**Kick-off: self-driving robot that disinfects rooms with hydrogen peroxide mist**

Hospitals, schools and cleaning contractors want rooms fogged at night with nobody breathing the vapour. We will build an indoor service robot that drives its round, fogs and returns to its dock. We plan 200 a year, as a mid-priced product.

**Size.** At most 520 mm across and 1,300 mm high, 60 kg empty. It must turn round within that width.

**Driving.** The base is rated for 20 kg, canister included. It drives at 0.7 m/s on hard floors, over 10 mm sills and on 10° ramps. It must hold on a ramp without power, yet staff must be able to wheel it away with a flat battery. It must stop by itself before a stair edge. The emergency stop follows IEC 60204-1 and ends fogging at once.

**Fogging.** It takes the trade's 5 litre canister (190 x 145 mm, 245 mm high, DIN 51 neck), swapped without pouring. If the canister leaks empty, nothing may reach the floor or the electrics. Mean drop size is to be under 30 µm. One canister must give at least seven hours of fogging, and one charge at least an hour and a half. Everything exposed to mist or liquid must stand peroxide.

**Power.** 24 V. Our dock touches two contacts, one above the other, 60 and 83 mm over the floor and 19 mm left of the robot's centre line, at its rear.

**Our shop.** We are a small machine builder working in sheet metal and plastics. We can pay for injection moulds for pieces up to about 250 mm across, not for larger ones. Fitters assemble by hand with ordinary tools, and customers' technicians must reach the battery and the fluid parts without taking the robot apart.

## Design

## What ramps and stairs ask of the drive

I allow 50 kg empty, so 70 kg or 687 N loaded.

- A 10° ramp pulls 687 x sin 10° = 119 N. On two 165 mm wheels that is 119 x 0.0825 / 2 = 4.9 N m each, plus rolling drag.
- Braking at 1.3 m/s² from 0.7 m/s takes 0.7² / 2.6 = 0.19 m. The robot must see a stair edge further ahead than that.
- Seven hours from 5 litres allows 12 ml/min. I choose 10 ml/min, which gives 500 minutes.

## Main choices

| Question | Chosen | Rejected, and why |
|---|---|---|
| Wheel layout | Drive wheels on the centre line, castors fore and aft | Drive axle 120 mm behind the centre: a 462 mm body sweeps 702 mm as it turns |
| Wheel mounting | Sprung | Rigid: at the foot of a 10° ramp the drive wheels hang 12 mm in the air |
| Motor | In the hub, direct drive | Geared motors inboard: 178 mm between the wheel carriers leaves 89 mm each, and the motor driver needs that floor |
| Mist | Two-fluid air nozzles | Pressure nozzles: 5 ml/min each at 70 bar needs a hole of about 0.04 mm, which clogs |
| Liquid | Swapped canister | Built-in tank: it must be poured into |
| Scanner | Low, in a slot all round | On top: it misses low obstacles and stands in the mist |

## Keeping the tyres on the floor

Each wheel carrier slides on two 12 mm hardened posts. Two springs of 3.3 N/mm, pressed 17 mm, give 113 N; with about 5 kg of unsprung weight each tyre carries 160 N. The ramp then needs friction of 119 / 320 = 0.37, plus drag.

The wheel stands 65 mm outboard of its posts. Two bushes per post, 44 mm apart, keep it from jamming: 160 x 65 / 44 / 2 = 118 N per bush, and about 250 N when a tyre carries 343 N at the upper stops, against 410 N rated.

Soft springs alone would let the body roll sideways. A 9.5 mm stabiliser bar makes both wheels rise together, so the robot stands on its 340 mm track.

Four castors stand at x ±64, y ±142 mm, as far out as their 118 mm swing openings allow. A small anti-tip wheel, 190 mm behind the axle and 3 mm off the floor, catches the robot when the rear castors swing inward.

Each hub motor gives 5 N m rated and 12 N m peak. Sealed 6003 and 6001 bearings carry the hub on a stainless axle; 343 N, 49 mm outboard of its clamp, load it with about 50 N/mm² at the clamp's flat, against a yield strength of 205. A spring-applied 12 N m brake per wheel holds 2 x 12 / 0.0825 = 291 N.

## Seeing the edge

The scanner looks through a 20 mm slot between base and body. Four 12.7 mm posts bridge the slot; each front one hides about 4°. Four drop sensors look down through the same slot at the floor about 260 mm beyond the bumper, leaving some 70 mm, or 0.1 s, for reaction.

## From canister to mist

An oil-free compressor delivers 35 l/min, about 42 g/min, against 10 g/min of liquid: four to one by mass. Each nozzle has a 1.5 mm orifice round a 1.2 mm needle tip, leaving 0.64 mm² for air at 2 bar. A shoulder sets the needle's depth, so the tip sits flush without adjustment.

The canister stands in a sleeve, and both stand in a tray of 6.8 litres without any hole. Pump, valve, regulator and manifold are above the same tray. A sensor outside its wall ends fogging when liquid collects. The tray leaves with the canister through a rear hatch.

## Covers without large moulds

Plain cylinders are cut flat and bent hot. Double-curved covers are vacuum-formed, then routed. Only the head and its domes are injection-moulded; the head is 212 mm wide. The covers carry no structure: four 20 x 20 mm uprights and laser-cut plates do.

| Family | Material | Process and what it asks |
|---|---|---|
| Bottom and castor plates | S235, 6.35 mm | Laser, tap, paint; one castor plate serves both ends |
| Lidar plate, deck, body plates | 5052 aluminium | Laser; clinch nuts in thin sheet |
| Brackets, battery guard | S235 | Laser, bend, paint |
| Uprights | 6063 profile | Saw, tap, drill |
| Carriers; hubs | 6061 | Mill; turn, each bearing seat in one chucking with the fit that joins shell and cover |
| Axles; guide posts | 304; 100Cr6 | Turn, grind; posts hardened and chromed |
| Base shells, hatch | ABS, 3 mm | Laser, bend hot |
| Body shells, ring, shoulder, rim | ABS, 3 mm | Vacuum-form, rout |
| Drip tray | HDPE | Vacuum-form |
| Canister sleeve | HDPE, 1.5 mm | Cut flat, bend hot, weld the seam |
| Head halves, domes | PP | Injection-mould |
| Nozzles, manifold | 316 | Turn, mill, passivate |
| Tyres, bumper | EPDM | Press-mould |

Motors, brakes, castors, scanner, camera, compressor, pump, valve, regulator and screen are bought.

## Power, cables and hoses

The battery is 24 V, 25 Ah, or 600 Wh. Compressor 150 W, brakes 40 W, electronics and fluid parts about 40 W and driving about 20 W make 250 W: 2.4 hours.

An 80 mm fan blows in through a filter; its air leaves by the scanner slot. Motor leads pass through the hollow axles with a loop for suspension travel. The main riser crosses the slot at the right. Hot air from the compressor runs in PTFE hose through a cooler on the fan; the liquid hoses are PTFE too.

The stop cuts pump and valve at once, brakes under control, then removes torque, and motor power after a second. A release button opens the brakes, fed by a small reserve battery if the main one is flat.

## Building and opening it

Running gear goes onto the bottom plate, then castors, battery tray, boards, lidar plate, deck, upper ring and shoulder. The body frame is built separately and joined by six M6 screws and two dowels. The other covers and the head follow. For service, the battery slides out backward once the rear base shell and one stop are off. Air caps and needles come out from the front with the head closed.

## Check against the brief

The model below still lacks the changes called for here, and must not be released without them.

- **Size:** met, 462 mm across and 1,179 mm high. It turns within 462 mm.
- **Mass:** about 50 kg, an estimate; to be weighed.
- **Price at 200 a year:** not costed; to be worked out before release.
- **Mould limit:** met, the largest injection-moulded piece is 212 mm wide. The bumper's press mould would be 462 mm: its price must be asked, or the strip extruded and joined.
- **20 kg rating:** to be tested. The castors share 687 - 320 = 367 N and bear 50 kg each; the body frame's ledges have to be worked out.
- **0.7 m/s:** met, at 81 rpm.
- **10° ramp:** partly missed. The pull uses nearly all the rated torque, and drag goes into peak torque. The foot takes 12 of 15 mm droop, but the crest wants 12 mm upward and there are 10. The wheels meet their stops and one castor pair lifts, tilting the robot about 1°. Once the castors move out, by (520 - 462) / 2 = 29 mm at most, crest and foot each want up to 171 x tan 5° = 15 mm; stops, springs and dampers must allow more than that both ways, with grip left at the foot. Ballast up to 60 kg empty raises the pull to 80 x 9.81 x sin 10° = 136 N, or 5.6 N m a motor: they must be rated for that and the drag. Backing onto a ramp, the anti-tip wheel touches first; to be tested.
- **10 mm sill:** missed from a standstill. The front castors carry about 184 N and take 184 x 23.5 / 22.5 = 192 N to push up, all the grip the tyres have at friction 0.6. Castor wheels must be larger or the tyres pressed down harder; then to be tested.
- **Holding without power:** brakes suffice; grip at friction 0.6 is about 190 N against 119 N, or 136 N with ballast. With its rear downhill the robot may lean onto the anti-tip wheel. To be tested.
- **Wheeling away when flat:** provided for; to be tested. On a 10° ramp staff must hold 119 N, yet 20 to 25 N at screen height begins to lift castors: a lower handle is needed.
- **Stair edge:** to be tested in front, where three directions are watched; missed behind, where only one is. Two more sensors must flank the rear one, or it could back askew over an edge; their inputs on the sensor board and their leads have to be worked out. On a wider base all must move out, under a wider deck and ring, or its cover blocks their view.
- **Emergency stop:** designed as category 1; to be tested. Down a 10° ramp, 1.3 m/s² takes 119 + 91 = 210 N, over the 190 N of grip: a lower speed and gentler braking there have to be worked out.
- **Canister and leak:** the capacity is met on a level floor, missed on a ramp. The canister's 5 litres, the immersed walls of canister and sleeve, and up to 0.3 litres of condensate before the sensor trips make about 5.5. The tray is 135 mm high and takes 6.8 litres on a level floor; a 10° ramp costs it 293 x tan 10° / 2 = 26 mm of mean depth, or 1.4 litres, and leaves 5.4. The tray must be higher, and the parts above it raised to match. At 105 mm it would hold only about 4 there. A jet from a hole high in the canister's side could pass the tray's rim, so the sleeve turns it down into the tray. Ramp and jet are to be tested, and so is the swap: a full canister bulges, and the sleeve leaves it 1 mm all round. Strap, regulator and fluid panel stand high enough for the tray to be lifted over its posts.
- **Drop size:** about 20 µm estimated; to be tested. This is fine mist, not dry fog.
- **Seven hours per canister:** met, 8.3 hours. The level switch trips with nearly a litre left, so it only warns; ending the fogging there would leave 6.7 hours.
- **24 V:** met, with converters for the 12 V and 5 V units.
- **Charge:** 2.4 hours estimated; to be tested.
- **Peroxide resistance:** wetted parts are stainless, PTFE, suited plastics and FKM seals. Tyres, brackets and boards also meet some mist; to be tested. Peroxide attacks natural rubber and zinc, so the tyres are EPDM, their grip to be tested. Castor plates, brackets and brakes are painted instead of zinc-plated; castors, axles with their clamps, clinch nuts and slot nuts are stainless. The treads of castors and anti-tip wheel, the buffers and the grommets are still bought in unnamed rubber, which must not be natural; the lock's barrel and plug and the charging socket are plated zinc and must become stainless. Peroxide attacks acetal and polyamide too: contact carrier, stop button, spring guides, the stabiliser's blocks and bushes, cable bushes and tie mounts need another plastic. The pump's tube must be specified.
- **Dock contacts:** met, at 60 and 83 mm, 19 mm left of the centre line at the rear.
- **Assembly by hand:** not shown. Screws and hoses need ordinary tools, but clinch nuts and bearings a press, and the needles a forked key; a trial build must show the rest.
- **Service access:** met for battery, canister, regulator and the pump's head, by the rear base shell and the hatch. Valve and regulator have feet screwed on from the hatch side, as screws from the panel's other side would lie behind the front body cover. Missed for changing the valve or the whole pump, whose leads run behind the covers: each needs a sealed plug on the hatch side, and the plugs' places and leads have to be worked out.

I accept none of these weak spots. A level push of 20 to 25 N at screen height begins to lift a castor pair when empty. Anyone leaning on it could topple it: the castors must move outward, on a base nearer 520 mm, with ballast low down. The toppling push has to be worked out; ballast costs ramp torque. The thin bumper has only a few millimetres of stroke, so the robot must creep near obstacles. A deeper one must let it stop from that creep; its stroke has to be worked out, as it shares the last 29 mm of radius with the castors and must still clear the foot of a ramp. Sudden power loss locks the wheels, and the loaded robot skids 90 mm or more and may lift its rear castors. A capacitor must carry driver and brakes alone through a controlled stop, 0.7 / 1.3 = 0.54 s; if it fed the compressor's rail too, the driver would not be told to stop. An emergency stop must cut it off along with the motor power. The hub bearings' own lips are their only seals; the inboard ones, open to mist, need a further seal in the hub cover.

design.py (build123d, millimetres) builds the pieces and their assembly, and ends with product, the parts list, where each made piece names the folder of its shop programs. Its other words: bodies: what moves as one, the first standing still; joins: how the copies of a body hold; joints: a tree, each at 0 in the pose drawn; flexible: thin and springy; stops: copies that meet at the end of a range; loops: pins that close a linkage; rolls: how it runs on the floor; springs: their two ends; order: each copy with the way it comes from, and how far; show: about six seconds of the product at work; along: threaded on before the wire is fixed; carries: the load of its use; yearly: how many are made in a year; spec: the ratings, loads, sizes and flows of such a product; drives: what moves each axis; tools: tool points with their payload; harnesses: wires and cables with their ends, holds and runs, cut to length. Part 1 of 5:

FILE: design.py
"""Peroxide fogging robot on a round differential-drive base. The front is -y; the robot's left is +x."""

import functools
import math

from build123d import *


# ---- Stock
WALL = 3  # formed and hot-bent ABS
SKIN = 2.5  # moulded polypropylene
PLATE, SHEET, THIN = 6.35, 3.04, 1.52  # sheet metal gauges
BEND_R = {THIN: 2, SHEET: 4}
PITCH = {3: 0.5, 4: 0.7, 5: 0.8, 6: 1.0}  # ISO 261 coarse
CLEAR = {3: 3.4, 4: 4.5, 5: 5.5, 6: 6.6}  # ISO 273 medium
CLINCH_HOLE, CLINCH_STANDOFF = {3: 4.2, 4: 5.4, 5: 6.4, 6: 8.7}, (7.1, 10)
POST_THREAD = {4: 11, 5: 13, 6: 15}  # depth in the end of a post
LEAD_IN, DRILL_POINT = 0.5, 0.3  # the point of a 118 degree drill, in diameters
SEAM, BOND = 0.6, 0.1  # gap between neighbouring covers; film of adhesive
PAD, PAD_ROUND, PAD_GAP, GASKET_T, GASKET_GAP = (60, 40, 9), 5, 6, 3, 2  # foam, and the gap that squeezes it by a third

# ---- Base covers
BASE_R, BASE_Z0, BASE_Z1 = 225, 45, 216
BASE_ARC = 179.85  # each half, in degrees
BUMPER_R, BUMPER_Z0, BUMPER_ROUND = 231, 20, 4
BUMPER_LIP = 218  # lies on the bottom plate, under the shells
GRILLE_D, GRILLE_Z, GRILLE_ROWS, GRILLE_ROW_STEP = 4, 124, 6, 8
GRILLE_FROM, GRILLE_STEP, GRILLE_COLUMNS = 2.5, 2, 28  # degrees from the front, each side
SONAR_R, SONAR_ANGLES, SONAR_Z, SONAR_PORT = 209.5, (31, -31), 144, 25  # each sonar stands in a port of its own in the grille
DOCK_W, DOCK_H, DOCK_T, DOCK_Y = 100, 48, 12, 204  # carrier of the charging contacts, which stay behind the bumper
DOCK_WINDOW = (28, 51)  # degrees, and height over the shell's lower edge
RING_Z0, RING_Z1, RING_TOP, RING_HOLE_R = 236, 287, 295, 170
RING_ROWS = [(226, 224), (224.5, 242, 8), (217.5, 255, 30), (213.5, RING_Z1, 6), (205.5, RING_Z1), (203, RING_TOP, 4)]  # radius, height, blend

# ---- Body covers
BODY_R, FLARE_R, FLARE_Z = 197, 209.5, 370  # the barrel flares below FLARE_Z, to FLARE_R on the ring
SHOULDER_Z, SHOULDER_RISE = 306, 13  # level behind, rising toward the front at this angle
RIM_Z, RIM_TILT = 898, 11
RIM_ROWS = [(-12, 198.5), (0, BODY_R), (20, 193), (47, 183), (74, 168), (92, 155)]  # height over the seam, radius
RIM_ROUND, RIM_OPENING, RIM_OPENING_Y = 5, (216, 228, 20), -11
ROOF_Z, ROOF_Y, ROOF_SLOPE, ROOF_BEND = 970, -33, 30, 20  # top face, and the crease where it starts to fall
RECESS_W, RECESS_H, RECESS_Z, RECESS_ROUND, RECESS_R, RECESS_RAMP = 190, 405, 617, 30, 194, 22  # sunk front panel
CAMERA_Z, BOSS_W, BOSS_H, BOSS_Y, BOSS_DRAFT, BOSS_ROUND = 533, 150, 48, -201, 12, 5
EYE_SLOT, EYE_SLOT_X, EYE_D, EYE_X = (58, 21), -18, 27, 34
WINDOW = (124, 35, 2)
LAMP_X, LAMP_Z, LAMP_LENS, LAMP_STEM, LAMP_HOLE = 40, 774, (34, 11, 3), 8, 8.2
SCREEN_W, SCREEN_H, SCREEN_T, SCREEN_WALL, SCREEN_ROUND = 218, 128, 9, 2, 5.5
GLASS, GASKET_W = (SCREEN_W - 2 * SCREEN_WALL - 1, SCREEN_H - 2 * SCREEN_WALL - 1), 8
SCREEN_FOOT = 118  # lower edge, down the slope from the crease
SCREEN_BOX, SCREEN_BOX_AT, VESA = (150, 90, 24), 59, 75  # computer behind the glass, VESA MIS-D 75
FACET_Y, FACET_SLOPE, BUTTONS_AT = 135, 20, 30  # the top falls behind the head, so that a push on the buttons goes down into the castors
STOP_HOLE, BUTTON_HOLE, BUTTON_X, RELEASE_AT = 22.5, 19.5, 44, (73, 10)  # IEC 60947-5-1 panel hole; 19 mm buttons
HATCH_HALF, HATCH_H, HATCH_Z, HATCH_ROUND, HATCH_GAP = 30, 342, 660, 12, 1.5  # degrees each side; the canister passes in its tray
HINGE_DZ, HINGE_HOLES, KNUCKLE, LEAF = 105, (11.3, 12), 4.6, 1.1  # butt hinge 40 x 40
LOCK_ANGLE, LOCK_HOLE, LOCK_FLATS = 23.5, 16.2, 13.7  # cam lock 16
VENT_SLOT, VENT_Z, VENT_STEP, VENT_COUNT = (40, 6.4), 403, (45, 11), (2, 12)
BLOCK, BLOCK_SCREW = (24, 20, 10), 12  # bonded shell block, and its insert's distance from the shell
INSERT_HOLE = 5  # M4 heat-set insert
BRACKET_LEG, BRACKET_W, BRACKET_HOLE = 20, 18, BLOCK_SCREW - 0.2  # its two edges bear on the shell
STRIP = (7, 60)  # lap strip behind a seam: degrees and height

# ---- Head
HEAD_Y, HEAD_Z, HEAD_R = 55, 1092, 106
CROWN_Z, CROWN_R, CROWN_BLEND = 87, 600, 35
CHIN_SLOPE, CHIN_BLEND = 8, 25
NECK_D, NECK_SPIGOT, NECK_BORE, NECK_SCREW_R = 92, 84, 64, 37
COLLAR_D, COLLAR_Z0, COLLAR_Z1, NECK_GROOVE, NECK_TOP = 100, 996, 1007, 3.3, 1015
NECK_PIN, NECK_PIN_HOLE, NECK_PIN_R = (3, 10), 2.95, 35.5  # two pins clock the head, which keeps them in
HEAD_SCREW_AT, HEAD_BOSS_Y, HEAD_WELL = (65, 59), -30, (SKIN, 105, 4.5, 6.3)
POD_ANGLE, POD_SEAT = 58, 92  # from the front; distance of the seat from the head's centre
POD_RING_D, POD_RING_H, POD_D, POD_SKIRT, POD_H, POD_WELL, POD_WELL_Z = 105, 4, 90, 84, 19, 17, 7
POD_RING_BORE, POD_RING_ROUND = POD_SKIRT + 0.4, 3
POD_SCREW, POD_BOSS, POD_PILOT = 19, (7.2, 7.6), (3.4, 3.1, 14.5)  # two bosses in the dome: diameters at the end and at the root, depth

# ---- Nozzles: z runs outward from the pod's seat
NOZZLE_D, NOZZLE_BACK, NOZZLE_FLAT, NOZZLE_BARREL, NOZZLE_NOSE = 22, -42, 9.5, 10, 18.5  # the barrel is M10 x 1
CHAMBER_D, CHAMBER_END, AIR_PORT, PORT_THREAD = 4.8, -24, -19, 5.5
NOZZLE_SHANK, NOZZLE_THREAD, NOSE_D = 12, (14.5, 9), 8.6  # the cap seats on the shank's end and is centred by the nose
NOZZLE_RELIEF = 8.4  # DIN 76, between thread and shank
NOZZLE_HOLE, NOZZLE_PLAY, NOZZLE_PLATE = 25, 0.2, (52, 34)  # the collar lies in the head's wall, on a plate that is keyed to the body's flat
NOZZLE_SHOULDER = POD_WELL_Z - SKIN - 4.2  # squeezes a rubber ring under the dome, which keeps the collar on the plate
NEEDLE_D, NEEDLE_BORE, NEEDLE_NECK, NEEDLE_TIP = 4.76, 0.5, (2, 17), (1.2, 4)  # the neck: diameter, and where it starts
NEEDLE_FLATS, NEEDLE_WAIST = 3.2, (3, -22, -16)  # the air goes round the waist and along the flats, by which a forked key turns the needle
NEEDLE_STUB, NEEDLE_RELIEF = 7, 2  # M3, screwed home until the shoulder bears on the chamber's floor: the tip is then flush with the cap
NEEDLE_SEAL, NEEDLE_GLAND = (2.4, 1), (4, 1.3)  # an O-ring in the thread's relief parts liquid from air
CAP_D, CAP_L, CAP_FLATS, CAP_THREAD, CAP_ROOM = 15, 16, 13, 8.5, 13.5
CAP_MOUTH, CAP_CORE, CAP_PILOT = (10.2, 2), (9, 10), NOSE_D + 0.03
ORIFICE = 1.5  # 0.64 mm2 round each needle's tip: the compressor's 35 l/min hold 2 bar
O_RING = (3.5, 2.5)  # squeezed to 2 between nose and cap
FITTING_H = {4: 16.7, 6: 19}

# ---- Chassis
BOTTOM_R, BOTTOM_Z = 226, 24
BOTTOM_TOP = BOTTOM_Z + PLATE
EDGE_SECTION, EDGE_FROM, EDGE_LEADS = (5, 6), 1, 4  # bumper switches all round the plate's edge; degrees from the front
EDGE_R, EDGE_ARC, LEAD_NOTCH = BOTTOM_R - EDGE_SECTION[0], 180 - 2 * EDGE_FROM, (8, 16)
CASTOR_D, CASTOR_W, CASTOR_H, CASTOR_TRAIL, CASTOR_BOLT = 65, 25, 95, 20, (24, 15)
CASTOR_WELL = 118  # 6 clear all round the wheel's swing
CASTOR_X, CASTOR_Y, CASTOR_TOP = 64, 142, (62, 44, 2.5)  # as far fore and aft as they can swing; the drive wheels hold it up sideways
TIP_D, TIP_W, TIP_BORE, TIP_ROUND = 40, 14, 8, 4  # anti-tip wheel: the load stands behind the axle, and the rear castors can swing in under it
TIP_Y, TIP_GAP, TIP_SLOT = 190, 3, (TIP_W + 1, TIP_D + 4, 6)  # it runs clear of a level floor, between the walls of its slot
TIP_AXLE, TIP_SCREW, TIP_Z = (7.938, 42), 15, TIP_GAP + TIP_D / 2
TIP_FLAT = BOTTOM_Z - TIP_Z  # both ends of its axle bear on the bottom plate from below
SHELF_Z, SHELF_EDGE, SHELF_END = CASTOR_H + PLATE, 90, 185
INNER_R = BASE_R - WALL - 0.3  # plates that back the base shells
OUTER_PILLAR, INNER_PILLAR, PILLAR_D, POST_D = (168, 105), (135, 157), 15.875, 12.7
SPACER_SPIGOT, SPACER_STUD, TOMMY_HOLE = (9, 5), (3, 17), 5  # the stud's thread, from and to
LID_Z = BASE_Z1 - SHEET
DECK_R, DECK_TOP = 210, 252
DECK_Z = DECK_TOP - PLATE
BODY_BOLT_R = 150  # six M6 on a 300 circle
BODY_DOWELS, DOWEL_HOLE = [(0, -150), (140, 45)], 5.98
RISER, DROP_WAY, WAY_D = (-137, 52), (-135, -110), 40  # cable ways through the plates
BUMPER_WAY, CHARGER_WAY, SMALL_WAY_D = (0, -203), (-86, 190), 16
BASE_BRACKETS = {"front": (-83, -65, 65, 83), "rear": (105, 145, 215, 255)}  # degrees from the front
DROP_R, DROP_ANGLES, DROP_SCREW = 200, (0, 40, -40, 180), 11
DROP, DROP_TILT = (14, 18, 11), 50  # they look down through the lidar slot, at the floor 260 beyond the bumper
SONAR_FOOT = (6.5, 17)
BATTERY, BATTERY_Y, BATTERY_Z = (105, 260, 100), 55, SHELF_Z + SHEET  # the pack slides out at the back
BATTERY_STOP, BATTERY_STOP_SCREW = (64, 50, 24), (16, 25)  # width, height, foot
GUARD_L, GUARD_FOOT, GUARD_SCREW, GUARD_PLAY = 266, 75, (66, 127), 1.5
ANGLE_LEG, ANGLE_W, ANGLE_HOLE = 30, 20, 19
DRIVER, DRIVER_SCREW, DRIVER_Y = (126, 97, 30), (69, 35), 25
LIDAR_Y, LIDAR_Z, LIDAR_W, LIDAR_SCREW, LIDAR_EAR = -135, 196, 77, 28, (56, 25)
BOARD, BOARD_ROUND, BOARD_SCREW, BOARD_Y = (130, 84, 1.6), 3, (58, 35), 148
POWER_BOARD_AT = (110, 157)  # y and z on the battery guard
MAIN_FUSE, FUSE_PEG = (29.5, -15), 2.4  # its holder's place on the power board
COMPUTER, COMPUTER_FOOT = (104, 80, 28), 2
CONTACT, CONTACT_X, CONTACT_Z = (56, 12.7, 9.525), -19, (13, 36)  # places on the carrier
CONTACT_SCREW, CONTACT_SEAT, CONTACT_PLAY, CONTACT_THREAD = 17, 3, 0.3, 6.2
CONTACT_BOSS, CONTACT_BOSS_X, CONTACT_HOLE = (9.5, 11.5), -6, 10  # the boss stands through the carrier, and the ring terminal is clamped on its brass
TERMINAL_T, TERMINAL_THREAD, SPRING_WASHER = 0.8, 8, (7.6, 4.1, 0.9)  # DIN 127 B
SOCKET_AT, SOCKET_WELL, DOCK_SCREW, DOCK_THREAD = (30, 24), 30, 15, 11
SOCKET_PIN_R, SOCKET_TAIL = 3.8, 12  # GX16-3: plus, minus and drive inhibit

# ---- Drive wheels: z runs outward from the middle of the tyre
TRACK, WHEEL_D, TREAD, HUB_D, TYRE_BORE = 340, 165, 45, 136, 133  # the tyre is stretched onto the hub
ROTOR_D, ROTOR_BORE, ROTOR_W, POLES = 120, 108, 26, 30
STATOR_D, STATOR_W, STATOR_HUB, SLOTS = 107, 22, (-5, 13), 27
HUB_FACE, HUB_FLOOR, HUB_END, COVER_T, HUB_SCREW_R, HUB_THREAD = -20, 18.5, 31, 4, 64, 10
INBOARD, OUTBOARD = (17, 35, 10, 22.8), (12, 28, 8, 17.1)  # 6003, 6001: bore, outside, width, inner ring
AXLE_D, AXLE_END, AXLE_SHOULDER, AXLE_COLLAR, AXLE_BORE, AXLE_FLAT = 16, -80, -49, 22, 9, 7
AXLE_WINDOW, AXLE_WINDOW_Z, AXLE_BORE_END = (13, 8), -12.5, -9.5
HUB_GRIP, AXLE_PLAY, END_FLOAT = 0.02, 0.01, 0.2  # the outer rings turn: N7 in the hub, g6 on the axle
KEY, KEY_Z, KEY_DEEP = (12, 5), 4, 3  # DIN 6885 A
CLIP_GROOVE = (16.2, 1.1)  # DIN 471 17 x 1
CODE_RING = (62, 46, 3)
BRAKE_D, BRAKE_FACE, BRAKE_DISC, BRAKE_SCREW, BRAKE_LEADS = 110, -26, (92, -33.4, 4.8), (31.2, 18), (-30, 10)  # four M4 on a 72 circle
WHEEL_WELL, BRAKE_WELL = 156, 88  # lengths of their openings in the bottom plate, which clear them at full droop
DRIVE_BOSS, DRIVE_FLATS, DRIVE_END, DRIVE_ROOT = 48, 42, -34, -25.5  # four flats on the hub's cover turn the brake's disc

# ---- Suspension
BUMP, DROOP = 10, 15  # the foot of a 10 degree ramp takes 12 of the droop
STOP_RING, DROOP_PAD, SEAT = (17.5, 12.5, 5), (30, 12.5, 3), (24, 13, 2.5)  # outside, bore, height
GUIDE_X, GUIDE_Y, GUIDE_D, GUIDE_PLAY = 105, 48, 12, 0.03  # g6 with its hard chrome
GUIDE_SPIGOT, GUIDE_SPIGOT_L = 8, (5, 2.5)  # in reamed holes of the bottom and the lidar plate
GUIDE_CLIP, GUIDE_GROOVE, GUIDE_CLIP_TOP = (20, 10, 1.2), 1.3, LID_Z - 2  # DIN 6799 10
BUSH = (21, 30)  # linear ball bush LM12
CARRIER_W, CARRIER_L, CARRIER_H, CARRIER_NOTCH, CLAMP_SCREW, CLAMP_THREAD = 31.75, 126, 74, 48, (7.5, 14.5), 14
CARRIER_Z = BOTTOM_TOP + DROOP_PAD[2] + DROOP
CLAMP_Z, BRAKE_BACK = WHEEL_D / 2 + AXLE_FLAT, GUIDE_X + CARRIER_W / 2 - TRACK / 2
NOTCH_Z = CLAMP_Z - 0.15  # the clamp bears on the axle's flat
SPRING_GUIDE, SPRING_FLANGE = (17.5, 12.2), (25.4, 3)
SPRING_Z, SPRING_TOP = CARRIER_Z + CARRIER_H + SEAT[2], GUIDE_CLIP_TOP - GUIDE_CLIP[2] - SPRING_FLANGE[1]
SPRING_GUIDE_Z = SPRING_Z + STOP_RING[2] + BUMP
SPRING_WIRE, SPRING_D, SPRING_COILS, SPRING_FREE = 2.5, 23, 12, 99  # 3.3 N/mm, 56 N as fitted: with its own weight, 160 N on each tyre
DAMPER, DAMPER_ROD, DAMPER_THREAD = (15, 72), (6, 90), (6, 10)  # diameters and lengths; the M5 of its stud and of its tapped end
BAR_D, BAR_BEND, BAR_ARM, BAR_ARM_X, BAR_END, BAR_Z = 9.525, 15, 62, 72, 101, 58  # the stabiliser makes both wheels rise and fall together
BAR_BUSH = (11.906, 9.58, 12.7, 17.5, 1.2)  # outside, bore, length, flange, flange thickness
BAR_BORE, BAR_BORE_REAMED = (11.7, 12.5), 11.9  # the floors of the two blind bores locate the bar
BAR_BLOCK, BAR_BLOCK_X, BAR_SLOT, BAR_BLOCK_SCREWS = (41, 44, 12.7), 48, (8, 2.5, 9.8), (13, 27)  # the slot: mouth and end from the bar, width

# ---- Body frame and equipment
FLOOR_R, FLOOR_TOP = 165, DECK_TOP + SHEET
PROFILE, UPRIGHT, UPRIGHT_L = 20, (110, 95), 590  # 20 x 20, slot 6
FRAME_R, MIDDLE_TOP = 189.5, 480
MIDDLE_Z, TOP_Z = MIDDLE_TOP - SHEET, FLOOR_TOP + UPRIGHT_L
BAY_Z, HEAD_PLATE_Z = TOP_Z + SHEET, ROOF_Z - 2 * WALL - SHEET
SIDE_WAY, UPRIGHT_DOWEL = (145, 40), 9.2  # a dowel in a slot clocks each upright
FRONT_BLOCKS, REAR_BRACKETS = (-70, 70), (135, 225)  # on the middle and the top plate, degrees from the front
PANEL_X, PANEL_Z, PANEL_H, PANEL_MARGIN = UPRIGHT[0] + PROFILE / 2, 665, 270, 15
FLUID_Y, FLUID_Z, FLUID_H = UPRIGHT[1] + PROFILE / 2, 714, 170  # its units face the hatch, over the drip tray
SPRAY_BOARD_Z = 660
COMPRESSOR_Y, BUFFER_AT, BUFFER = -10, (62, 58), 20
TANK, TANK_Y, TANK_ROUND, TANK_HANDLE = (145, 190, 205), 55, 20, 245  # 5 litre canister
TANK_NECK, TANK_NECK_Y, TANK_THREAD = (54, 232), 52, (5, 16)  # DIN 51: pitch and length
TRAY, TRAY_Y, TRAY_T, TRAY_DRAFT, TRAY_ROUND = (182, 290, 135), 15, 3, 2, 6  # closed: it holds 6.8 litres, and on a 10 degree ramp still more than the canister
SLEEVE_PLAY, SLEEVE_T, SLEEVE_NOTCH = 1, 1.5, (40, 10)  # round the canister, as high as its sides
TRAY_POST = 10  # it stands between four posts, and is lifted over them to be drawn out and emptied
LEAK_SENSOR, LEAK_Y, LEAK_SCREW, LEAK_GAP = (16, 12, 20), -33, 13, 2
RESERVE, RESERVE_AT, RESERVE_SCREW, EAR_T = (76, 52, 22), (-40, 655), 44, 2  # x and z on the fluid panel's dry side
TANK_Z = MIDDLE_TOP + TRAY_T
STRAP_W, STRAP_Z, STRAP_PLAY = 25.4, 645, 4.5  # leaves room for the sleeve
CAMERA, CAMERA_SCREW, CAMERA_FOOT = (110, 26, 28), 15, 20
CAMERA_BACK = BOSS_Y + WALL + WINDOW[2] + 1 + CAMERA[1]
FAN_Y, FAN_Z, FAN_T, FAN_SCREW, FAN_BORE = 178, 428, 25, 35.75, 76.4  # 80 mm fan: in through vents and filter, out through the lidar slot
FAN_BRACKET_W, FAN_FOOT, FILTER_H = 96, (25, 165), 86
COOLER, COOLER_EAR, COOLER_PORT = (80, 60, 24), 1.5, (58, 18, 13)
SPEAKER_Z, SPEAKER_SCREW, SPEAKER_CUT = 356, 21, 48
PUMP_AT, PUMP_SCREW, PUMP_MOTOR, PUMP_NOTCH = (-68, 735), 26, 32, (14, 7)  # x and z on the fluid panel; the notch passes its leads
VALVE_AT, VALVE_SCREW = (-18, 735), (16, -11)  # one foot; the other lies opposite
REGULATOR_AT, REGULATOR_SCREW = (45, 720), (25, -12)
MANIFOLD, GALLERY_Y, GALLERY_Z, GALLERY_L, OUTLET_X, MANIFOLD_SCREW = (56, 38.1, 19.05), 11, 9, 40, 8, 23
MANIFOLD_WINDOW = (31, 37, 3)


# ======================================================================== helpers

UP = (Align.CENTER, Align.CENTER, Align.MIN)
DOWN = (Align.CENTER, Align.CENTER, Align.MAX)


def sin(degrees):
    return math.sin(math.radians(degrees))


def cos(degrees):
    return math.cos(math.radians(degrees))


def tan(degrees):
    return math.tan(math.radians(degrees))


def around(r, angle):
    """A place in plan, at an angle from the front toward +x."""
    return r * sin(angle), -r * cos(angle)


def pair(x, y):
    return [(x, y), (-x, y)]


def four(x, y):
    return pair(x, y) + pair(x, -y)


def shifted(points, dx, dy):
    return [(x + dx, y + dy) for x, y in points]


def facing(r, angle, z):
    """A frame on a round cover: z points outward, y up."""
    return Rot(0, 0, angle) * Pos(0, -r, z) * Rot(90, 0, 0)


def outline(corners):
    """A face through corners (x, y), or (x, y, radius) where it is rounded."""
    with BuildSketch(mode=Mode.PRIVATE) as sketch:
        Polygon(*[c[:2] for c in corners], align=None)
        for x, y, r in (c for c in corners if len(c) == 3):
            fillet(sketch.vertices().sort_by_distance((x, y, 0))[0], r)
    return sketch.sketch


def turned(corners):
    """Revolves a half section (radius, z) into the piece that is being built."""
    revolve(Plane.XZ * outline(corners), Axis.Z)


def holes(points, d):
    """Round holes in the sketch that is being drawn."""
    with Locations(*points):
        Circle(d / 2, mode=Mode.SUBTRACT)


def tapped(places, d, depth):
    """Blind threads, drilled three pitches deeper."""
    with Locations(*places):
        Cylinder(d / 2, depth, align=DOWN, mode=Mode.SUBTRACT)
        Cylinder((d - PITCH[d]) / 2, depth + 3 * PITCH[d], align=DOWN, mode=Mode.SUBTRACT)


def bent_section(line, t):
    """The section of a sheet with square bends: the metal lies left of the line."""
    ways = [(Vector(*b) - Vector(*a)).normalized() for a, b in zip(line, line[1:])]
    lefts = [Vector(-w.Y, w.X) for w in ways]
    near, far = [], []
    for k, point in enumerate(line):
        other = Vector(*point) + sum(lefts[max(k - 1, 0):k + 1], Vector()) * t
        if 0 < k < len(ways):
            turns_left = ways[k - 1].cross(ways[k]).Z > 0
            near.append((*point, BEND_R[t] + t * turns_left))
            far.append((other.X, other.Y, BEND_R[t] + t * (not turns_left)))
        else:
            near.append(point)
            far.append((other.X, other.Y))
    return Plane.XZ * outline(near + far[::-1])


# ======================================================================== covers

SHOULDER_PLANE = Plane(Pos(0, 0, SHOULDER_Z) * Rot(-SHOULDER_RISE, 0, 0))
RIM_PLANE = Plane(Pos(0, 0, RIM_Z) * Rot(RIM_TILT, 0, 0))
SLOPE = Pos(0, ROOF_Y, ROOF_Z) * Rot(ROOF_SLOPE, 0, 0)
FACET = Pos(0, FACET_Y, ROOF_Z) * Rot(-FACET_SLOPE, 0, 0)
STOP = FACET * Pos(0, BUTTONS_AT) * Rot(0, 0, 180)
POWER_BUTTON, RESET_BUTTON, RELEASE_BUTTON = STOP * Pos(BUTTON_X, 0), STOP * Pos(-BUTTON_X, 0), STOP * Pos(RELEASE_AT)
BUTTON_HOLES = [(STOP, STOP_HOLE), (POWER_BUTTON, BUTTON_HOLE), (RESET_BUTTON, BUTTON_HOLE), (RELEASE_BUTTON, BUTTON_HOLE)]
GRILLE_FIELD = [(GRILLE_FROM + column * GRILLE_STEP, GRILLE_Z + row * GRILLE_ROW_STEP) for column in range(GRILLE_COLUMNS) for row in range(GRILLE_ROWS)]
GRILLE = [(side * angle, z) for side in (-1, 1) for angle, z in GRILLE_FIELD
          if math.hypot(math.radians(angle - SONAR_ANGLES[0]) * BASE_R, z - SONAR_Z) > SONAR_PORT / 2 + GRILLE_D]
BASE_SCREW_Z = LID_Z - BRACKET_HOLE
BASE_SCREWS = {end: [facing(BASE_R, a, BASE_SCREW_Z) for a in angles] for end, angles in BASE_BRACKETS.items()}
RING_SCREWS = [around(185, a) for a in (45, 135, 225, 315)]
TOP_POSTS = pair(135, -10) + pair(75, 118)
NECK_SCREWS = [around(NECK_SCREW_R, a) for a in (45, 135, 225, 315)]
POD_SEATS, POD_SCREWS = [facing(POD_SEAT, a, 0) for a in (POD_ANGLE, -POD_ANGLE)], pair(POD_SCREW, 0)
LAMP_SEATS = [facing(RECESS_R, side * math.degrees(math.asin(LAMP_X / RECESS_R)), LAMP_Z) for side in (1, -1)]
HINGE_ANGLE = 180 - HATCH_HALF - math.degrees(HATCH_GAP / 2 / BODY_R)
LEAF_TURN = math.degrees(math.atan(HINGE_HOLES[0] / (BODY_R + KNUCKLE / 2)))  # each leaf touches the barrel under its screws
HINGE_SCREW_Z = [HATCH_Z + a * HINGE_DZ + b * HINGE_HOLES[1] for a in (-1, 1) for b in (-1, 1)]
REAR_SCREWS = [facing(BODY_R, a, z + BRACKET_HOLE) for z in (MIDDLE_TOP, BAY_Z) for a in REAR_BRACKETS]


def make_bumper():
    top = BASE_Z0 - SEAM
    with BuildPart() as bumper:
        turned([(BOTTOM_R, BUMPER_Z0), (BUMPER_R, BUMPER_Z0, BUMPER_ROUND), (BUMPER_R, top, BUMPER_ROUND), (BUMPER_LIP, top),
                (BUMPER_LIP, BOTTOM_TOP), (BOTTOM_R, BOTTOM_TOP)])
    return bumper.part


def base_half(end):
    with BuildPart() as half:
        with BuildSketch(Plane.XZ.rotated((0, 0, (90 if end == "rear" else 270) - BASE_ARC / 2))):
            with Locations((BASE_R, BASE_Z0)):
                Rectangle(WALL, BASE_Z1 - BASE_Z0, align=(Align.MAX, Align.MIN))
        revolve(axis=Axis.Z, revolution_arc=BASE_ARC)
        with Locations(*BASE_SCREWS[end]):
            Cylinder(CLEAR[4] / 2, 4 * WALL, mode=Mode.SUBTRACT)
    return half.part


def make_base_front_shell():
    with BuildPart() as shell:
        add(base_half("front"))
        with Locations(*[facing(BASE_R, angle, z) for angle, z in GRILLE]):
            Cylinder(GRILLE_D / 2, 4 * WALL, mode=Mode.SUBTRACT)
        with Locations(*[facing(BASE_R, angle, SONAR_Z) for angle in SONAR_ANGLES]):
            Cylinder(SONAR_PORT / 2, 4 * WALL, mode=Mode.SUBTRACT)
    return shell.part


def make_base_rear_shell():
    with BuildPart() as shell:
        add(base_half("rear"))
        with BuildSketch(Plane.XZ.rotated((0, 0, 90 - DOCK_WINDOW[0] / 2))):  # window for the charging contacts
            with Locations((BASE_R, BASE_Z0)):
                Rectangle(4 * WALL, 2 * DOCK_WINDOW[1])
        revolve(axis=Axis.Z, revolution_arc=DOCK_WINDOW[0], mode=Mode.SUBTRACT)
    return shell.part


@functools.cache
def ring_body(wall=0):
    with BuildPart() as body:
        with BuildSketch(Plane.XZ):
            add(outline(RING_ROWS + [(-row[0], *row[1:]) for row in RING_ROWS[::-1]]))
            if wall:
                offset(amount=-wall, kind=Kind.INTERSECTION)
            split(bisect_by=Plane.YZ)
        revolve(axis=Axis.Z)
    return body.part


def make_upper_ring():
    with BuildPart() as ring:
        add(ring_body())
        split(bisect_by=Plane.XY.offset(RING_Z0))
        add(ring_body(WALL), mode=Mode.SUBTRACT)
        with BuildSketch(Plane.XY.offset(RING_TOP)):
            Circle(RING_HOLE_R)
            with Locations(*RING_SCREWS):
                Circle(CLEAR[4] / 2)
        extrude(amount=-WALL, mode=Mode.SUBTRACT)
    return ring.part


@functools.cache
def barrel(wall=0):
    """The one surface on which shoulder and body shells lie."""
    rise, out = FLARE_Z - RING_Z1, FLARE_R - BODY_R
    sweep = (rise ** 2 + out ** 2) / (2 * out)
    foot = RING_Z1 - 10
    foot_r = BODY_R + sweep - math.sqrt((sweep + wall) ** 2 - (FLARE_Z - foot) ** 2)
    with BuildPart() as body:
        with BuildSketch(Plane.XZ):
            with BuildLine():
                Polyline((foot_r, foot), (0, foot), (0, ROOF_Z), (BODY_R - wall, ROOF_Z), (BODY_R - wall, FLARE_Z))
                TangentArc((BODY_R - wall, FLARE_Z), (foot_r, foot), tangent=(0, -1))
            make_face()
        revolve(axis=Axis.Z)
    return body.part


def make_shoulder():
    with BuildPart() as shoulder:
        add(barrel())
        add(barrel(WALL), mode=Mode.SUBTRACT)
        foot = RING_Z1 + BOND
        side = [(-BASE_R, foot), (BASE_R, foot), (BASE_R, SHOULDER_Z), (0, SHOULDER_Z), (-BASE_R, SHOULDER_Z + BASE_R * tan(SHOULDER_RISE))]
        extrude(Plane.YZ * outline(side), BASE_R, both=True, mode=Mode.INTERSECT)
    return shoulder.part


def recess_edge(r, more, flat_at=None):
    """The outline of the sunk panel, grown by more, on a barrel of radius r."""
    x, z, corner = RECESS_W / 2 - RECESS_ROUND, RECESS_H / 2 - RECESS_ROUND, RECESS_ROUND + more
    arcs = [[(cx + corner * cos(90 * k + a), cz + corner * sin(90 * k + a)) for a in range(0, 91, 15)]
            for k, (cx, cz) in enumerate([(x, z), (-x, z), (-x, -z), (x, -z)])]
    edges = []
    for arc, after in zip(arcs, arcs[1:] + arcs[:1]):
        straight = [[p + (q - p) * k / 8 for p, q in zip(arc[-1], after[0])] for k in range(9)]
        for run in (arc, straight):
            points = [(*around(r, math.degrees(u / RECESS_R)), RECESS_Z + v) for u, v in run]
            edges.append(Edge.make_spline([Vector(p[0], flat_at or p[1], p[2]) for p in points]))
    return Wire(edges)


@functools.cache
def front_body(wall=0):
    """The barrel with its sunk panel, and the camera boss that stands out of it."""
    shift, run = wall * tan(RECESS_RAMP / 2), 1 / tan(RECESS_RAMP)
    low, high = (RECESS_R - wall - 1, shift - run), (BODY_R - wall + 1, shift + run * (BODY_R - RECESS_R + 1))
    with BuildPart() as recess:
        add(Solid.make_loft([recess_edge(*low, -150), recess_edge(*low), recess_edge(*high), recess_edge(*high, -BASE_R)], ruled=True))
        Cylinder(RECESS_R - wall, ROOF_Z, align=UP, mode=Mode.SUBTRACT)
    deep, less = 35, 2 * wall * (1 / cos(BOSS_DRAFT) - tan(BOSS_DRAFT))
    with BuildPart() as boss:
        for back in (0, deep):
            more = 2 * back * tan(BOSS_DRAFT) - less
            with BuildSketch(facing(-BOSS_Y - wall - back, 0, CAMERA_Z)):
                SlotOverall(BOSS_W + more, BOSS_H + more)
        loft()
        fillet(boss.edges().group_by(Axis.Y)[0], BOSS_ROUND - wall)
    with BuildPart() as body:
        add(barrel(wall))
        add(recess.part, mode=Mode.SUBTRACT)
        add(boss.part)
    return body.part


def camera_eyes():
    with BuildSketch() as sketch:
        with Locations((EYE_SLOT_X, CAMERA_Z)):
            SlotOverall(*EYE_SLOT)
        with Locations((EYE_X, CAMERA_Z)):
            Circle(EYE_D / 2)
    return sketch.sketch


def make_body_front_shell():
    with BuildPart() as shell:
        add(front_body())
        add(front_body(WALL), mode=Mode.SUBTRACT)
        split(bisect_by=Plane.XZ.offset(SEAM / 2))
        split(bisect_by=SHOULDER_PLANE.offset(SEAM))
        split(bisect_by=RIM_PLANE.offset(-SEAM), keep=Keep.BOTTOM)
        extrude(Plane.XZ * camera_eyes(), BASE_R, mode=Mode.SUBTRACT)
        with Locations(*LAMP_SEATS):
            Cylinder(LAMP_HOLE / 2, 4 * WALL, mode=Mode.SUBTRACT)
    return shell.part


def rear_openings():
    """Hatch and vents, seen along y."""
    with BuildSketch() as sketch:
        with Locations((0, HATCH_Z)):
            RectangleRounded(2 * BODY_R * sin(HATCH_HALF) + 2 * HATCH_GAP, HATCH_H + 2 * HATCH_GAP, HATCH_ROUND)
        with Locations((0, VENT_Z)):
            with GridLocations(*VENT_STEP, *VENT_COUNT):
                SlotOverall(*VENT_SLOT)
    return sketch.sketch


def make_body_rear_shell():
    with BuildPart() as shell:
        add(barrel())
        add(barrel(WALL), mode=Mode.SUBTRACT)
        split(bisect_by=Plane.XZ.offset(-SEAM / 2), keep=Keep.BOTTOM)
        split(bisect_by=Plane.XY.offset(SHOULDER_Z + SEAM))
        split(bisect_by=RIM_PLANE.offset(-SEAM), keep=Keep.BOTTOM)
        extrude(Plane.XZ * rear_openings(), -BASE_R, mode=Mode.SUBTRACT)
        with Locations(*[facing(BODY_R, HINGE_ANGLE - LEAF_TURN, z) for z in HINGE_SCREW_Z]):
            Cylinder(CLEAR[3] / 2, 4 * WALL, mode=Mode.SUBTRACT)
        with Locations(*REAR_SCREWS):
            Cylinder(CLEAR[4] / 2, 4 * WALL, mode=Mode.SUBTRACT)
    return shell.part


def curved_sheet(r, half, height, corner=0):
    """A hot-bent sheet that faces the front: outer radius r, so many degrees to each side."""
    with BuildPart() as sheet:
        with BuildSketch(Plane.XZ.rotated((0, 0, -90 - half))):
            with Locations((r - WALL / 2, 0)):
                Rectangle(WALL, height)
        revolve(axis=Axis.Z, revolution_arc=2 * half)
        if corner:
            fillet(sheet.edges().sort_by(SortBy.LENGTH)[:4], corner)
    return sheet.part


def lock_hole():
    with BuildSketch(mode=Mode.PRIVATE) as sketch:
        Circle(LOCK_HOLE / 2)
        Rectangle(LOCK_HOLE + 1, LOCK_FLATS, mode=Mode.INTERSECT)
    return sketch.sketch


def make_hatch():
    with BuildPart() as hatch:
        add(curved_sheet(BODY_R, HATCH_HALF, HATCH_H, HATCH_ROUND))
        with Locations(*[facing(BODY_R, HINGE_ANGLE + LEAF_TURN - 180, z - HATCH_Z) for z in HINGE_SCREW_Z]):
            Cylinder(CLEAR[3] / 2, 4 * WALL, mode=Mode.SUBTRACT)
        extrude(facing(BODY_R, LOCK_ANGLE, 0) * lock_hole(), 2 * WALL, both=True, mode=Mode.SUBTRACT)
    return hatch.part


def make_lap_strip():
    return curved_sheet(BODY_R - WALL, STRIP[0] / 2, STRIP[1])


def make_shell_block():
    w, deep, h = BLOCK
    with BuildPart() as block:
        with Locations((0, deep / 2 - BLOCK_SCREW - 0.5, 0)):
            Box(w, deep + 1, h, align=UP)
        chamfer(block.edges().filter_by(Axis.Z).group_by(Axis.Y)[-1], 5)
        with Locations((0, BODY_R - WALL - BLOCK_SCREW, 0)):
            Cylinder(BODY_R - WALL, h, align=UP, mode=Mode.INTERSECT)
        Hole(INSERT_HOLE / 2)
    return block.part


def make_camera_window():  # a black acrylic that passes infrared
    with BuildPart() as window:
        with BuildSketch():
            SlotOverall(*WINDOW[:2])
        extrude(amount=WINDOW[2])
    return window.part


def on_roof(face):
    normal = face.normal_at()
    return face.geom_type in (GeomType.PLANE, GeomType.CYLINDER) and normal.Z > 0.8 and abs(normal.X) < 1e-3


@functools.cache
def rim_body(wall=0):
    """A dome that leans with the seam, cut by the level top and the slopes for screen and buttons."""
    sunk = WALL + wall
    y, z = ROOF_Y + sunk * tan(ROOF_SLOPE / 2), ROOF_Z - sunk
    rear = FACET_Y - sunk * tan(FACET_SLOPE / 2)
    side = [(-BASE_R, 800), (BASE_R, 800), (BASE_R, z - (BASE_R - rear) * tan(FACET_SLOPE)), (rear, z, ROOF_BEND - wall),
            (y, z, ROOF_BEND - wall), (-BASE_R, z - (y + BASE_R) * tan(ROOF_SLOPE))]
    with BuildPart() as body:
        for k, (h, r) in enumerate(RIM_ROWS):
            (h0, r0), (h1, r1) = RIM_ROWS[max(k - 1, 0)], RIM_ROWS[min(k + 1, len(RIM_ROWS) - 1)]
            r -= wall * math.hypot(1, (r1 - r0) / (h1 - h0))
            with BuildSketch(Pos(0, 0, h) * RIM_PLANE.location):
                Ellipse(r / cos(RIM_TILT), r, rotation=90)
        loft()
        extrude(Plane.YZ * outline(side), BASE_R, both=True, mode=Mode.INTERSECT)
        roof = [edge for face in body.faces().filter_by(on_roof) for edge in face.edges()]
        fillet([edge for edge in roof if edge.geom_type != GeomType.LINE], RIM_ROUND - wall)
    return body.part


def rim_opening():
    return Pos(0, RIM_OPENING_Y) * RectangleRounded(*RIM_OPENING, mode=Mode.PRIVATE)


def button_holes():
    for seat, d in BUTTON_HOLES:
        with Locations(seat):
            Cylinder(d / 2, 5 * WALL, mode=Mode.SUBTRACT)


def make_top_rim():
    with BuildPart() as rim:
        add(rim_body())
        split(bisect_by=RIM_PLANE)
        add(rim_body(WALL), mode=Mode.SUBTRACT)
        with BuildSketch(Plane.XY.offset(ROOF_Z)):
            add(rim_opening())
            with Locations(*TOP_POSTS):
                Circle(CLEAR[4] / 2)
        extrude(amount=RIM_Z - ROOF_Z, mode=Mode.SUBTRACT)
        button_holes()
    return rim.part


def make_top_cover():
    with BuildPart() as cover:
        for face in rim_body().faces().filter_by(on_roof):
            thicken(face, WALL)
        with BuildSketch(SLOPE * Pos(0, -SCREEN_BOX_AT)):
            RectangleRounded(SCREEN_BOX[0] + 1, SCREEN_BOX[1] + 1, 3)
        extrude(amount=2 * WALL, both=True, mode=Mode.SUBTRACT)
        with BuildSketch(Plane.XY.offset(ROOF_Z)):
            with Locations((0, HEAD_Y)):
                Circle(NECK_SPIGOT / 2 + 0.3)
            with Locations(*TOP_POSTS):
                Circle(CLEAR[4] / 2)
        extrude(amount=2 * WALL, both=True, mode=Mode.SUBTRACT)
        button_holes()
    return cover.part


def make_screen_housing():
    with BuildPart() as housing:
        with BuildSketch():
            RectangleRounded(SCREEN_W, SCREEN_H, SCREEN_ROUND)
        extrude(amount=SCREEN_T)
        with BuildSketch(Plane.XY.offset(SCREEN_T)):
            RectangleRounded(SCREEN_W - 2 * SCREEN_WALL, SCREEN_H - 2 * SCREEN_WALL, SCREEN_ROUND - SCREEN_WALL)
        extrude(amount=SCREEN_WALL - SCREEN_T, mode=Mode.SUBTRACT)
        with BuildSketch():
            with Locations((0, SCREEN_FOOT - SCREEN_H / 2 - SCREEN_BOX_AT)):
                RectangleRounded(SCREEN_BOX[0] + 1, SCREEN_BOX[1] + 1, 3.5)
        extrude(amount=SCREEN_WALL, mode=Mode.SUBTRACT)
    return housing.part


def make_screen_gasket():
    with BuildPart() as gasket:
        with BuildSketch():
            RectangleRounded(*GLASS, 3)
            RectangleRounded(*[size - 2 * GASKET_W for size in GLASS], 3, mode=Mode.SUBTRACT)
        extrude(amount=GASKET_T)
    return gasket.part


# ======================================================================== head

NECK_PIN_SEATS = [facing(NECK_PIN_R, a, COLLAR_Z1 + NECK_GROOVE / 2 - ROOF_Z + 2 * WALL) for a in (0, 180)]


def neck_section():
    spigot, neck, collar, bore, c = NECK_SPIGOT / 2, NECK_D / 2, COLLAR_D / 2, NECK_BORE / 2, LEAD_IN
    foot, lip = ROOF_Z - 2 * WALL, COLLAR_Z1 + NECK_GROOVE
    rows = [(bore, foot), (spigot - c, foot), (spigot, foot + c), (spigot, ROOF_Z), (neck, ROOF_Z), (neck, COLLAR_Z0 - 4), (collar, COLLAR_Z0),
            (collar, COLLAR_Z1), (spigot, COLLAR_Z1), (spigot, lip), (neck, lip), (neck, NECK_TOP - c), (neck - c, NECK_TOP), (bore + 2, NECK_TOP), (bore, NECK_TOP - 2)]
    return [(r, z - foot) for r, z in rows]


def make_neck():
    with BuildPart() as neck:
        turned(neck_section())
        tapped([Pos(*p) * Rot(180, 0, 0) for p in NECK_SCREWS], 4, POST_THREAD[4])
        with Locations(*NECK_PIN_SEATS):
            Cylinder(NECK_PIN_HOLE / 2, NECK_PIN[1], align=UP, mode=Mode.SUBTRACT)
    return neck.part


@functools.cache
def head_body(wall=0):
    """A ball with a flattened crown and chin, and a seat for each pod."""
    chin = COLLAR_Z1 - HEAD_Z - NECK_SPIGOT / 2 * tan(CHIN_SLOPE) + wall / cos(CHIN_SLOPE)
    far = 2 * HEAD_R
    with BuildPart() as body:
        with BuildSketch(Plane.XZ) as section:
            Circle(HEAD_R - wall)
            with Locations((0, CROWN_Z - CROWN_R)):
                Circle(CROWN_R - wall, mode=Mode.INTERSECT)
            Polygon((0, chin), (far, chin + far * tan(CHIN_SLOPE)), (far, far), (0, far), align=None, mode=Mode.INTERSECT)
            for end, blend in ((-1, CROWN_BLEND), (0, CHIN_BLEND)):
                fillet(section.vertices().filter_by(lambda v: v.X > 1).sort_by(Axis.Y)[end], blend - wall)
        revolve(axis=Axis.Z)
        for seat in POD_SEATS:
            split(bisect_by=Plane(seat).offset(-wall), keep=Keep.BOTTOM)
    return body.part


HEAD_BOSSES = [Pos(x, HEAD_BOSS_Y, z) * Rot(-90, 0, 0) for x, z in four(*HEAD_SCREW_AT)]  # z points to the rear


def head_cones(start, end, r_start, r_end, inside=None):
    """One drafted cone on the axis of each head screw."""
    with BuildPart() as cones:
        with Locations(*[boss * Pos(0, 0, start) for boss in HEAD_BOSSES]):
            Cone(r_start, r_end, end - start, align=UP)
        if inside:
            add(head_body(inside), mode=Mode.INTERSECT)
    return cones.part


def front_bosses():
    return head_cones(-45, 0, 4.1, 3.6, SKIN / 2) - head_cones(-45, 0, 1.3, 1.7)


def pin_notch():
    with BuildPart() as notch:
        Box(NECK_PIN[0] + 0.2, NECK_D, HEAD_R, align=DOWN)
    return notch.part


def rear_bosses():
    return head_cones(0, HEAD_WELL[1], 6.2, 8.1, SKIN / 2)


def rear_wells():
    return head_cones(*HEAD_WELL) + head_cones(0, SKIN, 2.25, 2.3)


def make_head_front(drilled=True):
    with BuildPart() as half:
        add(head_body())
        add(head_body(SKIN), mode=Mode.SUBTRACT)
        Cylinder(NECK_SPIGOT / 2, HEAD_R, align=DOWN, mode=Mode.SUBTRACT)
        split(bisect_by=Plane.XZ)
        add(front_bosses())
        add(pin_notch(), mode=Mode.SUBTRACT)
        if drilled:
            with Locations(*POD_SEATS):
                Cylinder(NOZZLE_HOLE / 2, 4 * SKIN, mode=Mode.SUBTRACT)
                with Locations(*POD_SCREWS):
                    Cylinder(CLEAR[4] / 2, 4 * SKIN, mode=Mode.SUBTRACT)
    return half.part


def make_head_rear():
    with BuildPart() as half:
        add(head_body())
        add(head_body(SKIN), mode=Mode.SUBTRACT)
        Cylinder(NECK_SPIGOT / 2, HEAD_R, align=DOWN, mode=Mode.SUBTRACT)
        split(bisect_by=Plane.XZ, keep=Keep.BOTTOM)
        add(rear_bosses())
        add(rear_wells(), mode=Mode.SUBTRACT)
        add(pin_notch(), mode=Mode.SUBTRACT)
    return half.part


def make_pod_ring():
    with BuildPart() as ring:
        turned([(POD_RING_BORE / 2, 0), (POD_RING_D / 2, 0), (POD_RING_D / 2, POD_RING_H, POD_RING_ROUND), (POD_RING_BORE / 2, POD_RING_H)])
    return ring.part


def under_dome():
    """The room under the dome, as far as the middle of its wall."""
    well, rim = POD_WELL / 2 + 1, POD_D / 2 - 1
    with BuildPart(mode=Mode.PRIVATE) as room:
        turned([(0, 0), (0, POD_WELL_Z), (well, POD_WELL_Z), (well, POD_H - 1), (POD_D / 4 + 2, POD_H - 5), (rim, POD_RING_H), (rim, 0)])
    return room.part


def make_pod_dome():
    rim, skirt, well, hole = POD_D / 2, POD_SKIRT / 2, POD_WELL / 2, NOZZLE_SHANK / 2 + 0.15
    with BuildPart() as dome:
        with BuildSketch(Plane.XZ):
            with BuildLine():
                Polyline((skirt - 2, POD_RING_H + 1), (skirt - 1.8, 1), (skirt - 0.1, 1), (skirt, POD_RING_H), (rim, POD_RING_H), (rim - 0.03, POD_RING_H + 1))
                RadiusArc((rim - 0.03, POD_RING_H + 1), (well + 0.3, POD_H), -70)
                Polyline((well + 0.3, POD_H), (well, POD_WELL_Z), (hole, POD_WELL_Z), (hole + 0.05, POD_WELL_Z - SKIN),
                         (well + 2, POD_WELL_Z - SKIN), (well + 2.3, POD_H - 2.8))
                RadiusArc((well + 2.3, POD_H - 2.8), (skirt - 2, POD_RING_H + 1), 70 - SKIN)
            make_face()
        revolve(axis=Axis.Z)
        with BuildPart():
            with Locations(*POD_SCREWS):
                Cone(POD_BOSS[0] / 2, POD_BOSS[1] / 2, POD_H, align=UP)
                Cone(POD_PILOT[0] / 2, POD_PILOT[1] / 2, POD_PILOT[2], align=UP, mode=Mode.SUBTRACT)
            add(under_dome(), mode=Mode.INTERSECT)
    return dome.part

def nozzle_outside():
    """The outline from the nose to the collar."""
    collar, shank, barrel, c = (NOZZLE_HOLE - NOZZLE_PLAY) / 2, NOZZLE_SHANK / 2, NOZZLE_BARREL / 2, LEAD_IN
    return [(NOSE_D / 2 - 0.3, NOZZLE_NOSE), (NOSE_D / 2, NOZZLE_NOSE - 0.3), (NOSE_D / 2, NOZZLE_THREAD[0]), (barrel, NOZZLE_THREAD[0] - 0.8), (barrel, POD_WELL_Z),
            (shank, POD_WELL_Z), (shank, NOZZLE_SHOULDER), (collar - c, NOZZLE_SHOULDER), (collar, NOZZLE_SHOULDER - c), (collar, -SKIN)]


def make_nozzle_body():
    with BuildPart() as body:
        turned(nozzle_outside() + [(NOZZLE_D / 2, -SKIN), (NOZZLE_D / 2, NOZZLE_BACK), (0, NOZZLE_BACK), (0, NOZZLE_NOSE)])
        with BuildSketch(Plane.XY.offset(POD_WELL_Z)):
            Circle(NOZZLE_SHANK / 2)
            Circle(NOZZLE_RELIEF / 2, mode=Mode.SUBTRACT)
        extrude(amount=NOZZLE_THREAD[1] - POD_WELL_Z, mode=Mode.SUBTRACT)
        bore([Pos(0, 0, NOZZLE_NOSE)], CHAMBER_D, NOZZLE_NOSE - CHAMBER_END)
        bore([Pos(0, 0, CHAMBER_END)], *NEEDLE_GLAND)
        bore([Pos(0, 0, CHAMBER_END)], 3, CHAMBER_END - NOZZLE_BACK)
        tapped([Pos(0, 0, NOZZLE_BACK) * Rot(180, 0, 0)], 5, PORT_THREAD)
        split(bisect_by=Plane.XZ.offset(NOZZLE_FLAT), keep=Keep.BOTTOM)
        port = Pos(0, -NOZZLE_FLAT, AIR_PORT) * Rot(90, 0, 0)
        tapped([port], 5, PORT_THREAD)
        with Locations(port):
            Cylinder((5 - PITCH[5]) / 2, NOZZLE_FLAT, align=DOWN, mode=Mode.SUBTRACT)
    return body.part


def make_nozzle_plate():
    with BuildPart() as plate:
        with BuildSketch():
            SlotOverall(*NOZZLE_PLATE)
            holes(POD_SCREWS, CLEAR[4])
        extrude(amount=THIN)
        with BuildSketch():
            Circle((NOZZLE_D + NOZZLE_PLAY) / 2)
            split(bisect_by=Plane.XZ.offset(NOZZLE_FLAT + NOZZLE_PLAY / 2), keep=Keep.BOTTOM)
        extrude(amount=THIN, mode=Mode.SUBTRACT)
    return plate.part


def tube(d, bore, length):
    with BuildPart() as piece:
        Cylinder(d / 2, length, align=UP)
        Hole(bore / 2)
    return piece.part


def needle_ends():
    """The outline from each end to the stem, which centres the tip in the orifice."""
    stem, neck, r, tip, tail = NEEDLE_D / 2, NEEDLE_NECK[0] / 2, NEEDLE_TIP[0] / 2, POD_WELL_Z + CAP_L, CHAMBER_END - NEEDLE_STUB
    root = tip - NEEDLE_TIP[1]
    return ([(r, tip), (r, root), (neck, root - neck + r), (neck, NEEDLE_NECK[1]), (stem, NEEDLE_NECK[1])],
            [(1.1, tail), (1.5, tail + 0.4), (1.5, CHAMBER_END), (stem, CHAMBER_END)])


NEEDLE_GROOVES = [(NEEDLE_SEAL[0], CHAMBER_END - NEEDLE_RELIEF, CHAMBER_END), NEEDLE_WAIST]


def make_nozzle_needle():
    front, back = needle_ends()
    with BuildPart() as needle:
        turned([(NEEDLE_BORE / 2, front[0][1])] + front + back[::-1] + [(NEEDLE_BORE / 2, back[0][1])])
        for d, start, end in NEEDLE_GROOVES:
            with BuildSketch(Plane.XY.offset(start)):
                Circle(NEEDLE_D)
                Circle(d / 2, mode=Mode.SUBTRACT)
            extrude(amount=end - start, mode=Mode.SUBTRACT)
        with Locations(*[(0, y, NEEDLE_WAIST[2]) for y in (-NEEDLE_FLATS, NEEDLE_FLATS)]):
            Box(NEEDLE_D, NEEDLE_FLATS, NEEDLE_NECK[1] - NEEDLE_WAIST[2], align=UP, mode=Mode.SUBTRACT)
    return needle.part


def cap_bore():
    """Mouth, core of the thread, lead-in and pilot."""
    (mouth, step), (core, end) = CAP_MOUTH, CAP_CORE
    return [(d / 2, z) for d, z in ((mouth, 0), (mouth, step), (core, step + 1), (core, end), (CAP_PILOT, end + LEAD_IN), (CAP_PILOT, CAP_ROOM))]


def make_air_cap():
    with BuildPart() as cap:
        turned(cap_bore() + [(ORIFICE / 2, CAP_ROOM), (ORIFICE / 2, CAP_L), (CAP_D / 2, CAP_L), (CAP_D / 2, 0)])
        Cylinder(NOZZLE_BARREL / 2, CAP_THREAD, align=UP, mode=Mode.SUBTRACT)
        with Locations(*[(x, 0, CAP_L) for x in (-CAP_FLATS, CAP_FLATS)]):  # spanner flats
            Box(CAP_FLATS, CAP_D, CAP_L + POD_WELL_Z - POD_H, align=DOWN, mode=Mode.SUBTRACT)
    return cap.part


# ======================================================================== chassis

PILLARS = four(*OUTER_PILLAR) + four(*INNER_PILLAR)
GUIDES = four(GUIDE_X, GUIDE_Y)
BODY_BOLTS = [around(BODY_BOLT_R, a) for a in range(30, 360, 60)]
BASE_BRACKET_R, BODY_BLOCK_R = BASE_R - WALL - BLOCK_SCREW, BODY_R - WALL - BLOCK_SCREW
CASTOR_BOLTS = [p for x in (CASTOR_X, -CASTOR_X) for p in shifted(four(*CASTOR_BOLT), x, -CASTOR_Y)]
BOARD_POSTS = shifted(four(*BOARD_SCREW), 0, -BOARD_Y)
BUFFERS = shifted(four(*BUFFER_AT), 0, COMPRESSOR_Y)
DOCK_SCREWS = pair(DOCK_SCREW, DOCK_Y + DOCK_T / 2)
TIP_SCREWS = pair(TIP_SCREW, TIP_Y)
DRIVER_SCREWS = shifted(four(*DRIVER_SCREW), 0, DRIVER_Y)
BAR_SCREWS = [p for y in BAR_BLOCK_SCREWS for p in pair(BAR_BLOCK_X, y - BAR_ARM)]
GUARD_SCREWS = shifted(four(*GUARD_SCREW), 0, BATTERY_Y)  # the rear pair first
BATTERY_ENDS = {1: BATTERY_Y + BATTERY[1] / 2, -1: BATTERY_Y - BATTERY[1] / 2 - PAD_GAP}  # foam on the front stop presses the case against the rear one
BATTERY_SCREWS = [p for sign, y in BATTERY_ENDS.items() for p in pair(BATTERY_STOP_SCREW[1], y + sign * BATTERY_STOP_SCREW[0])]


def swung(points, angles):
    return [(x * cos(a) - y * sin(a), x * sin(a) + y * cos(a)) for a in angles for x, y in points]


DROP_SCREWS = swung(pair(DROP_SCREW, -DROP_R), DROP_ANGLES)
SONAR_SCREWS = swung(pair(SONAR_FOOT[0], SONAR_FOOT[1] - SONAR_R), SONAR_ANGLES)
SHELF_THREADS = {6: CASTOR_BOLTS, 5: BATTERY_SCREWS[2:] + swung(BATTERY_SCREWS[:2], [180]),  # one plate serves front and rear
                 4: BOARD_POSTS + SONAR_SCREWS + swung(GUARD_SCREWS[:2], [180])}


def make_bottom_plate():
    with BuildPart() as plate:
        with BuildSketch():
            Circle(EDGE_R)
            for angle in (EDGE_LEADS, -EDGE_LEADS):
                with Locations(around(EDGE_R, angle)):
                    SlotOverall(2 * LEAD_NOTCH[1], LEAD_NOTCH[0], rotation=90 + angle, mode=Mode.SUBTRACT)
            holes(four(CASTOR_X, CASTOR_Y), CASTOR_WELL)
            with Locations(*pair(TRACK / 2, 0)):
                RectangleRounded(TREAD + 11, WHEEL_WELL, 6, mode=Mode.SUBTRACT)
            with Locations(*pair((TRACK + BRAKE_BACK) / 2, 0)):  # room for the brakes
                RectangleRounded(4 - BRAKE_BACK, BRAKE_WELL, 6, mode=Mode.SUBTRACT)
            with Locations((0, TIP_Y)):
                RectangleRounded(*TIP_SLOT, mode=Mode.SUBTRACT)
            holes(TIP_SCREWS, CLEAR[4])
            holes(PILLARS, SPACER_SPIGOT[0] + 0.3)
            holes(GUIDES, GUIDE_SPIGOT)
            holes(DRIVER_SCREWS + BAR_SCREWS, 4)
        extrude(amount=PLATE)
    return plate.part


def make_battery_tray():
    with BuildPart() as tray:
        with BuildSketch() as sketch:
            with Locations((0, BATTERY_SCREWS[2][1] - 8)):
                Rectangle(2 * GUARD_FOOT, 2 * BASE_R, align=(Align.CENTER, Align.MIN))
            Circle(INNER_R, mode=Mode.INTERSECT)
            fillet(sketch.vertices(), 4)
            holes(BATTERY_SCREWS, CLEAR[5])
            holes(DOCK_SCREWS, 9)  # room for their heads
            holes(GUARD_SCREWS[:2], CLEAR[4])
            holes(GUARD_SCREWS[2:], CLINCH_HOLE[4])
        extrude(amount=SHEET)
    return tray.part


def make_castor_plate():
    with BuildPart() as plate:
        with BuildSketch():
            with Locations((0, -SHELF_EDGE)):
                RectangleRounded(2 * SHELF_END, BASE_R, 6, align=(Align.CENTER, Align.MAX))
            Circle(INNER_R, mode=Mode.INTERSECT)
            holes([p for p in PILLARS if p[1] < 0], 6.3)
            for d, points in SHELF_THREADS.items():
                holes(points, d)
            holes([BUMPER_WAY] + swung([CHARGER_WAY], [180]), SMALL_WAY_D)
            holes(swung(DOCK_SCREWS, [180]), CLEAR[4])
        extrude(amount=PLATE)
    return plate.part
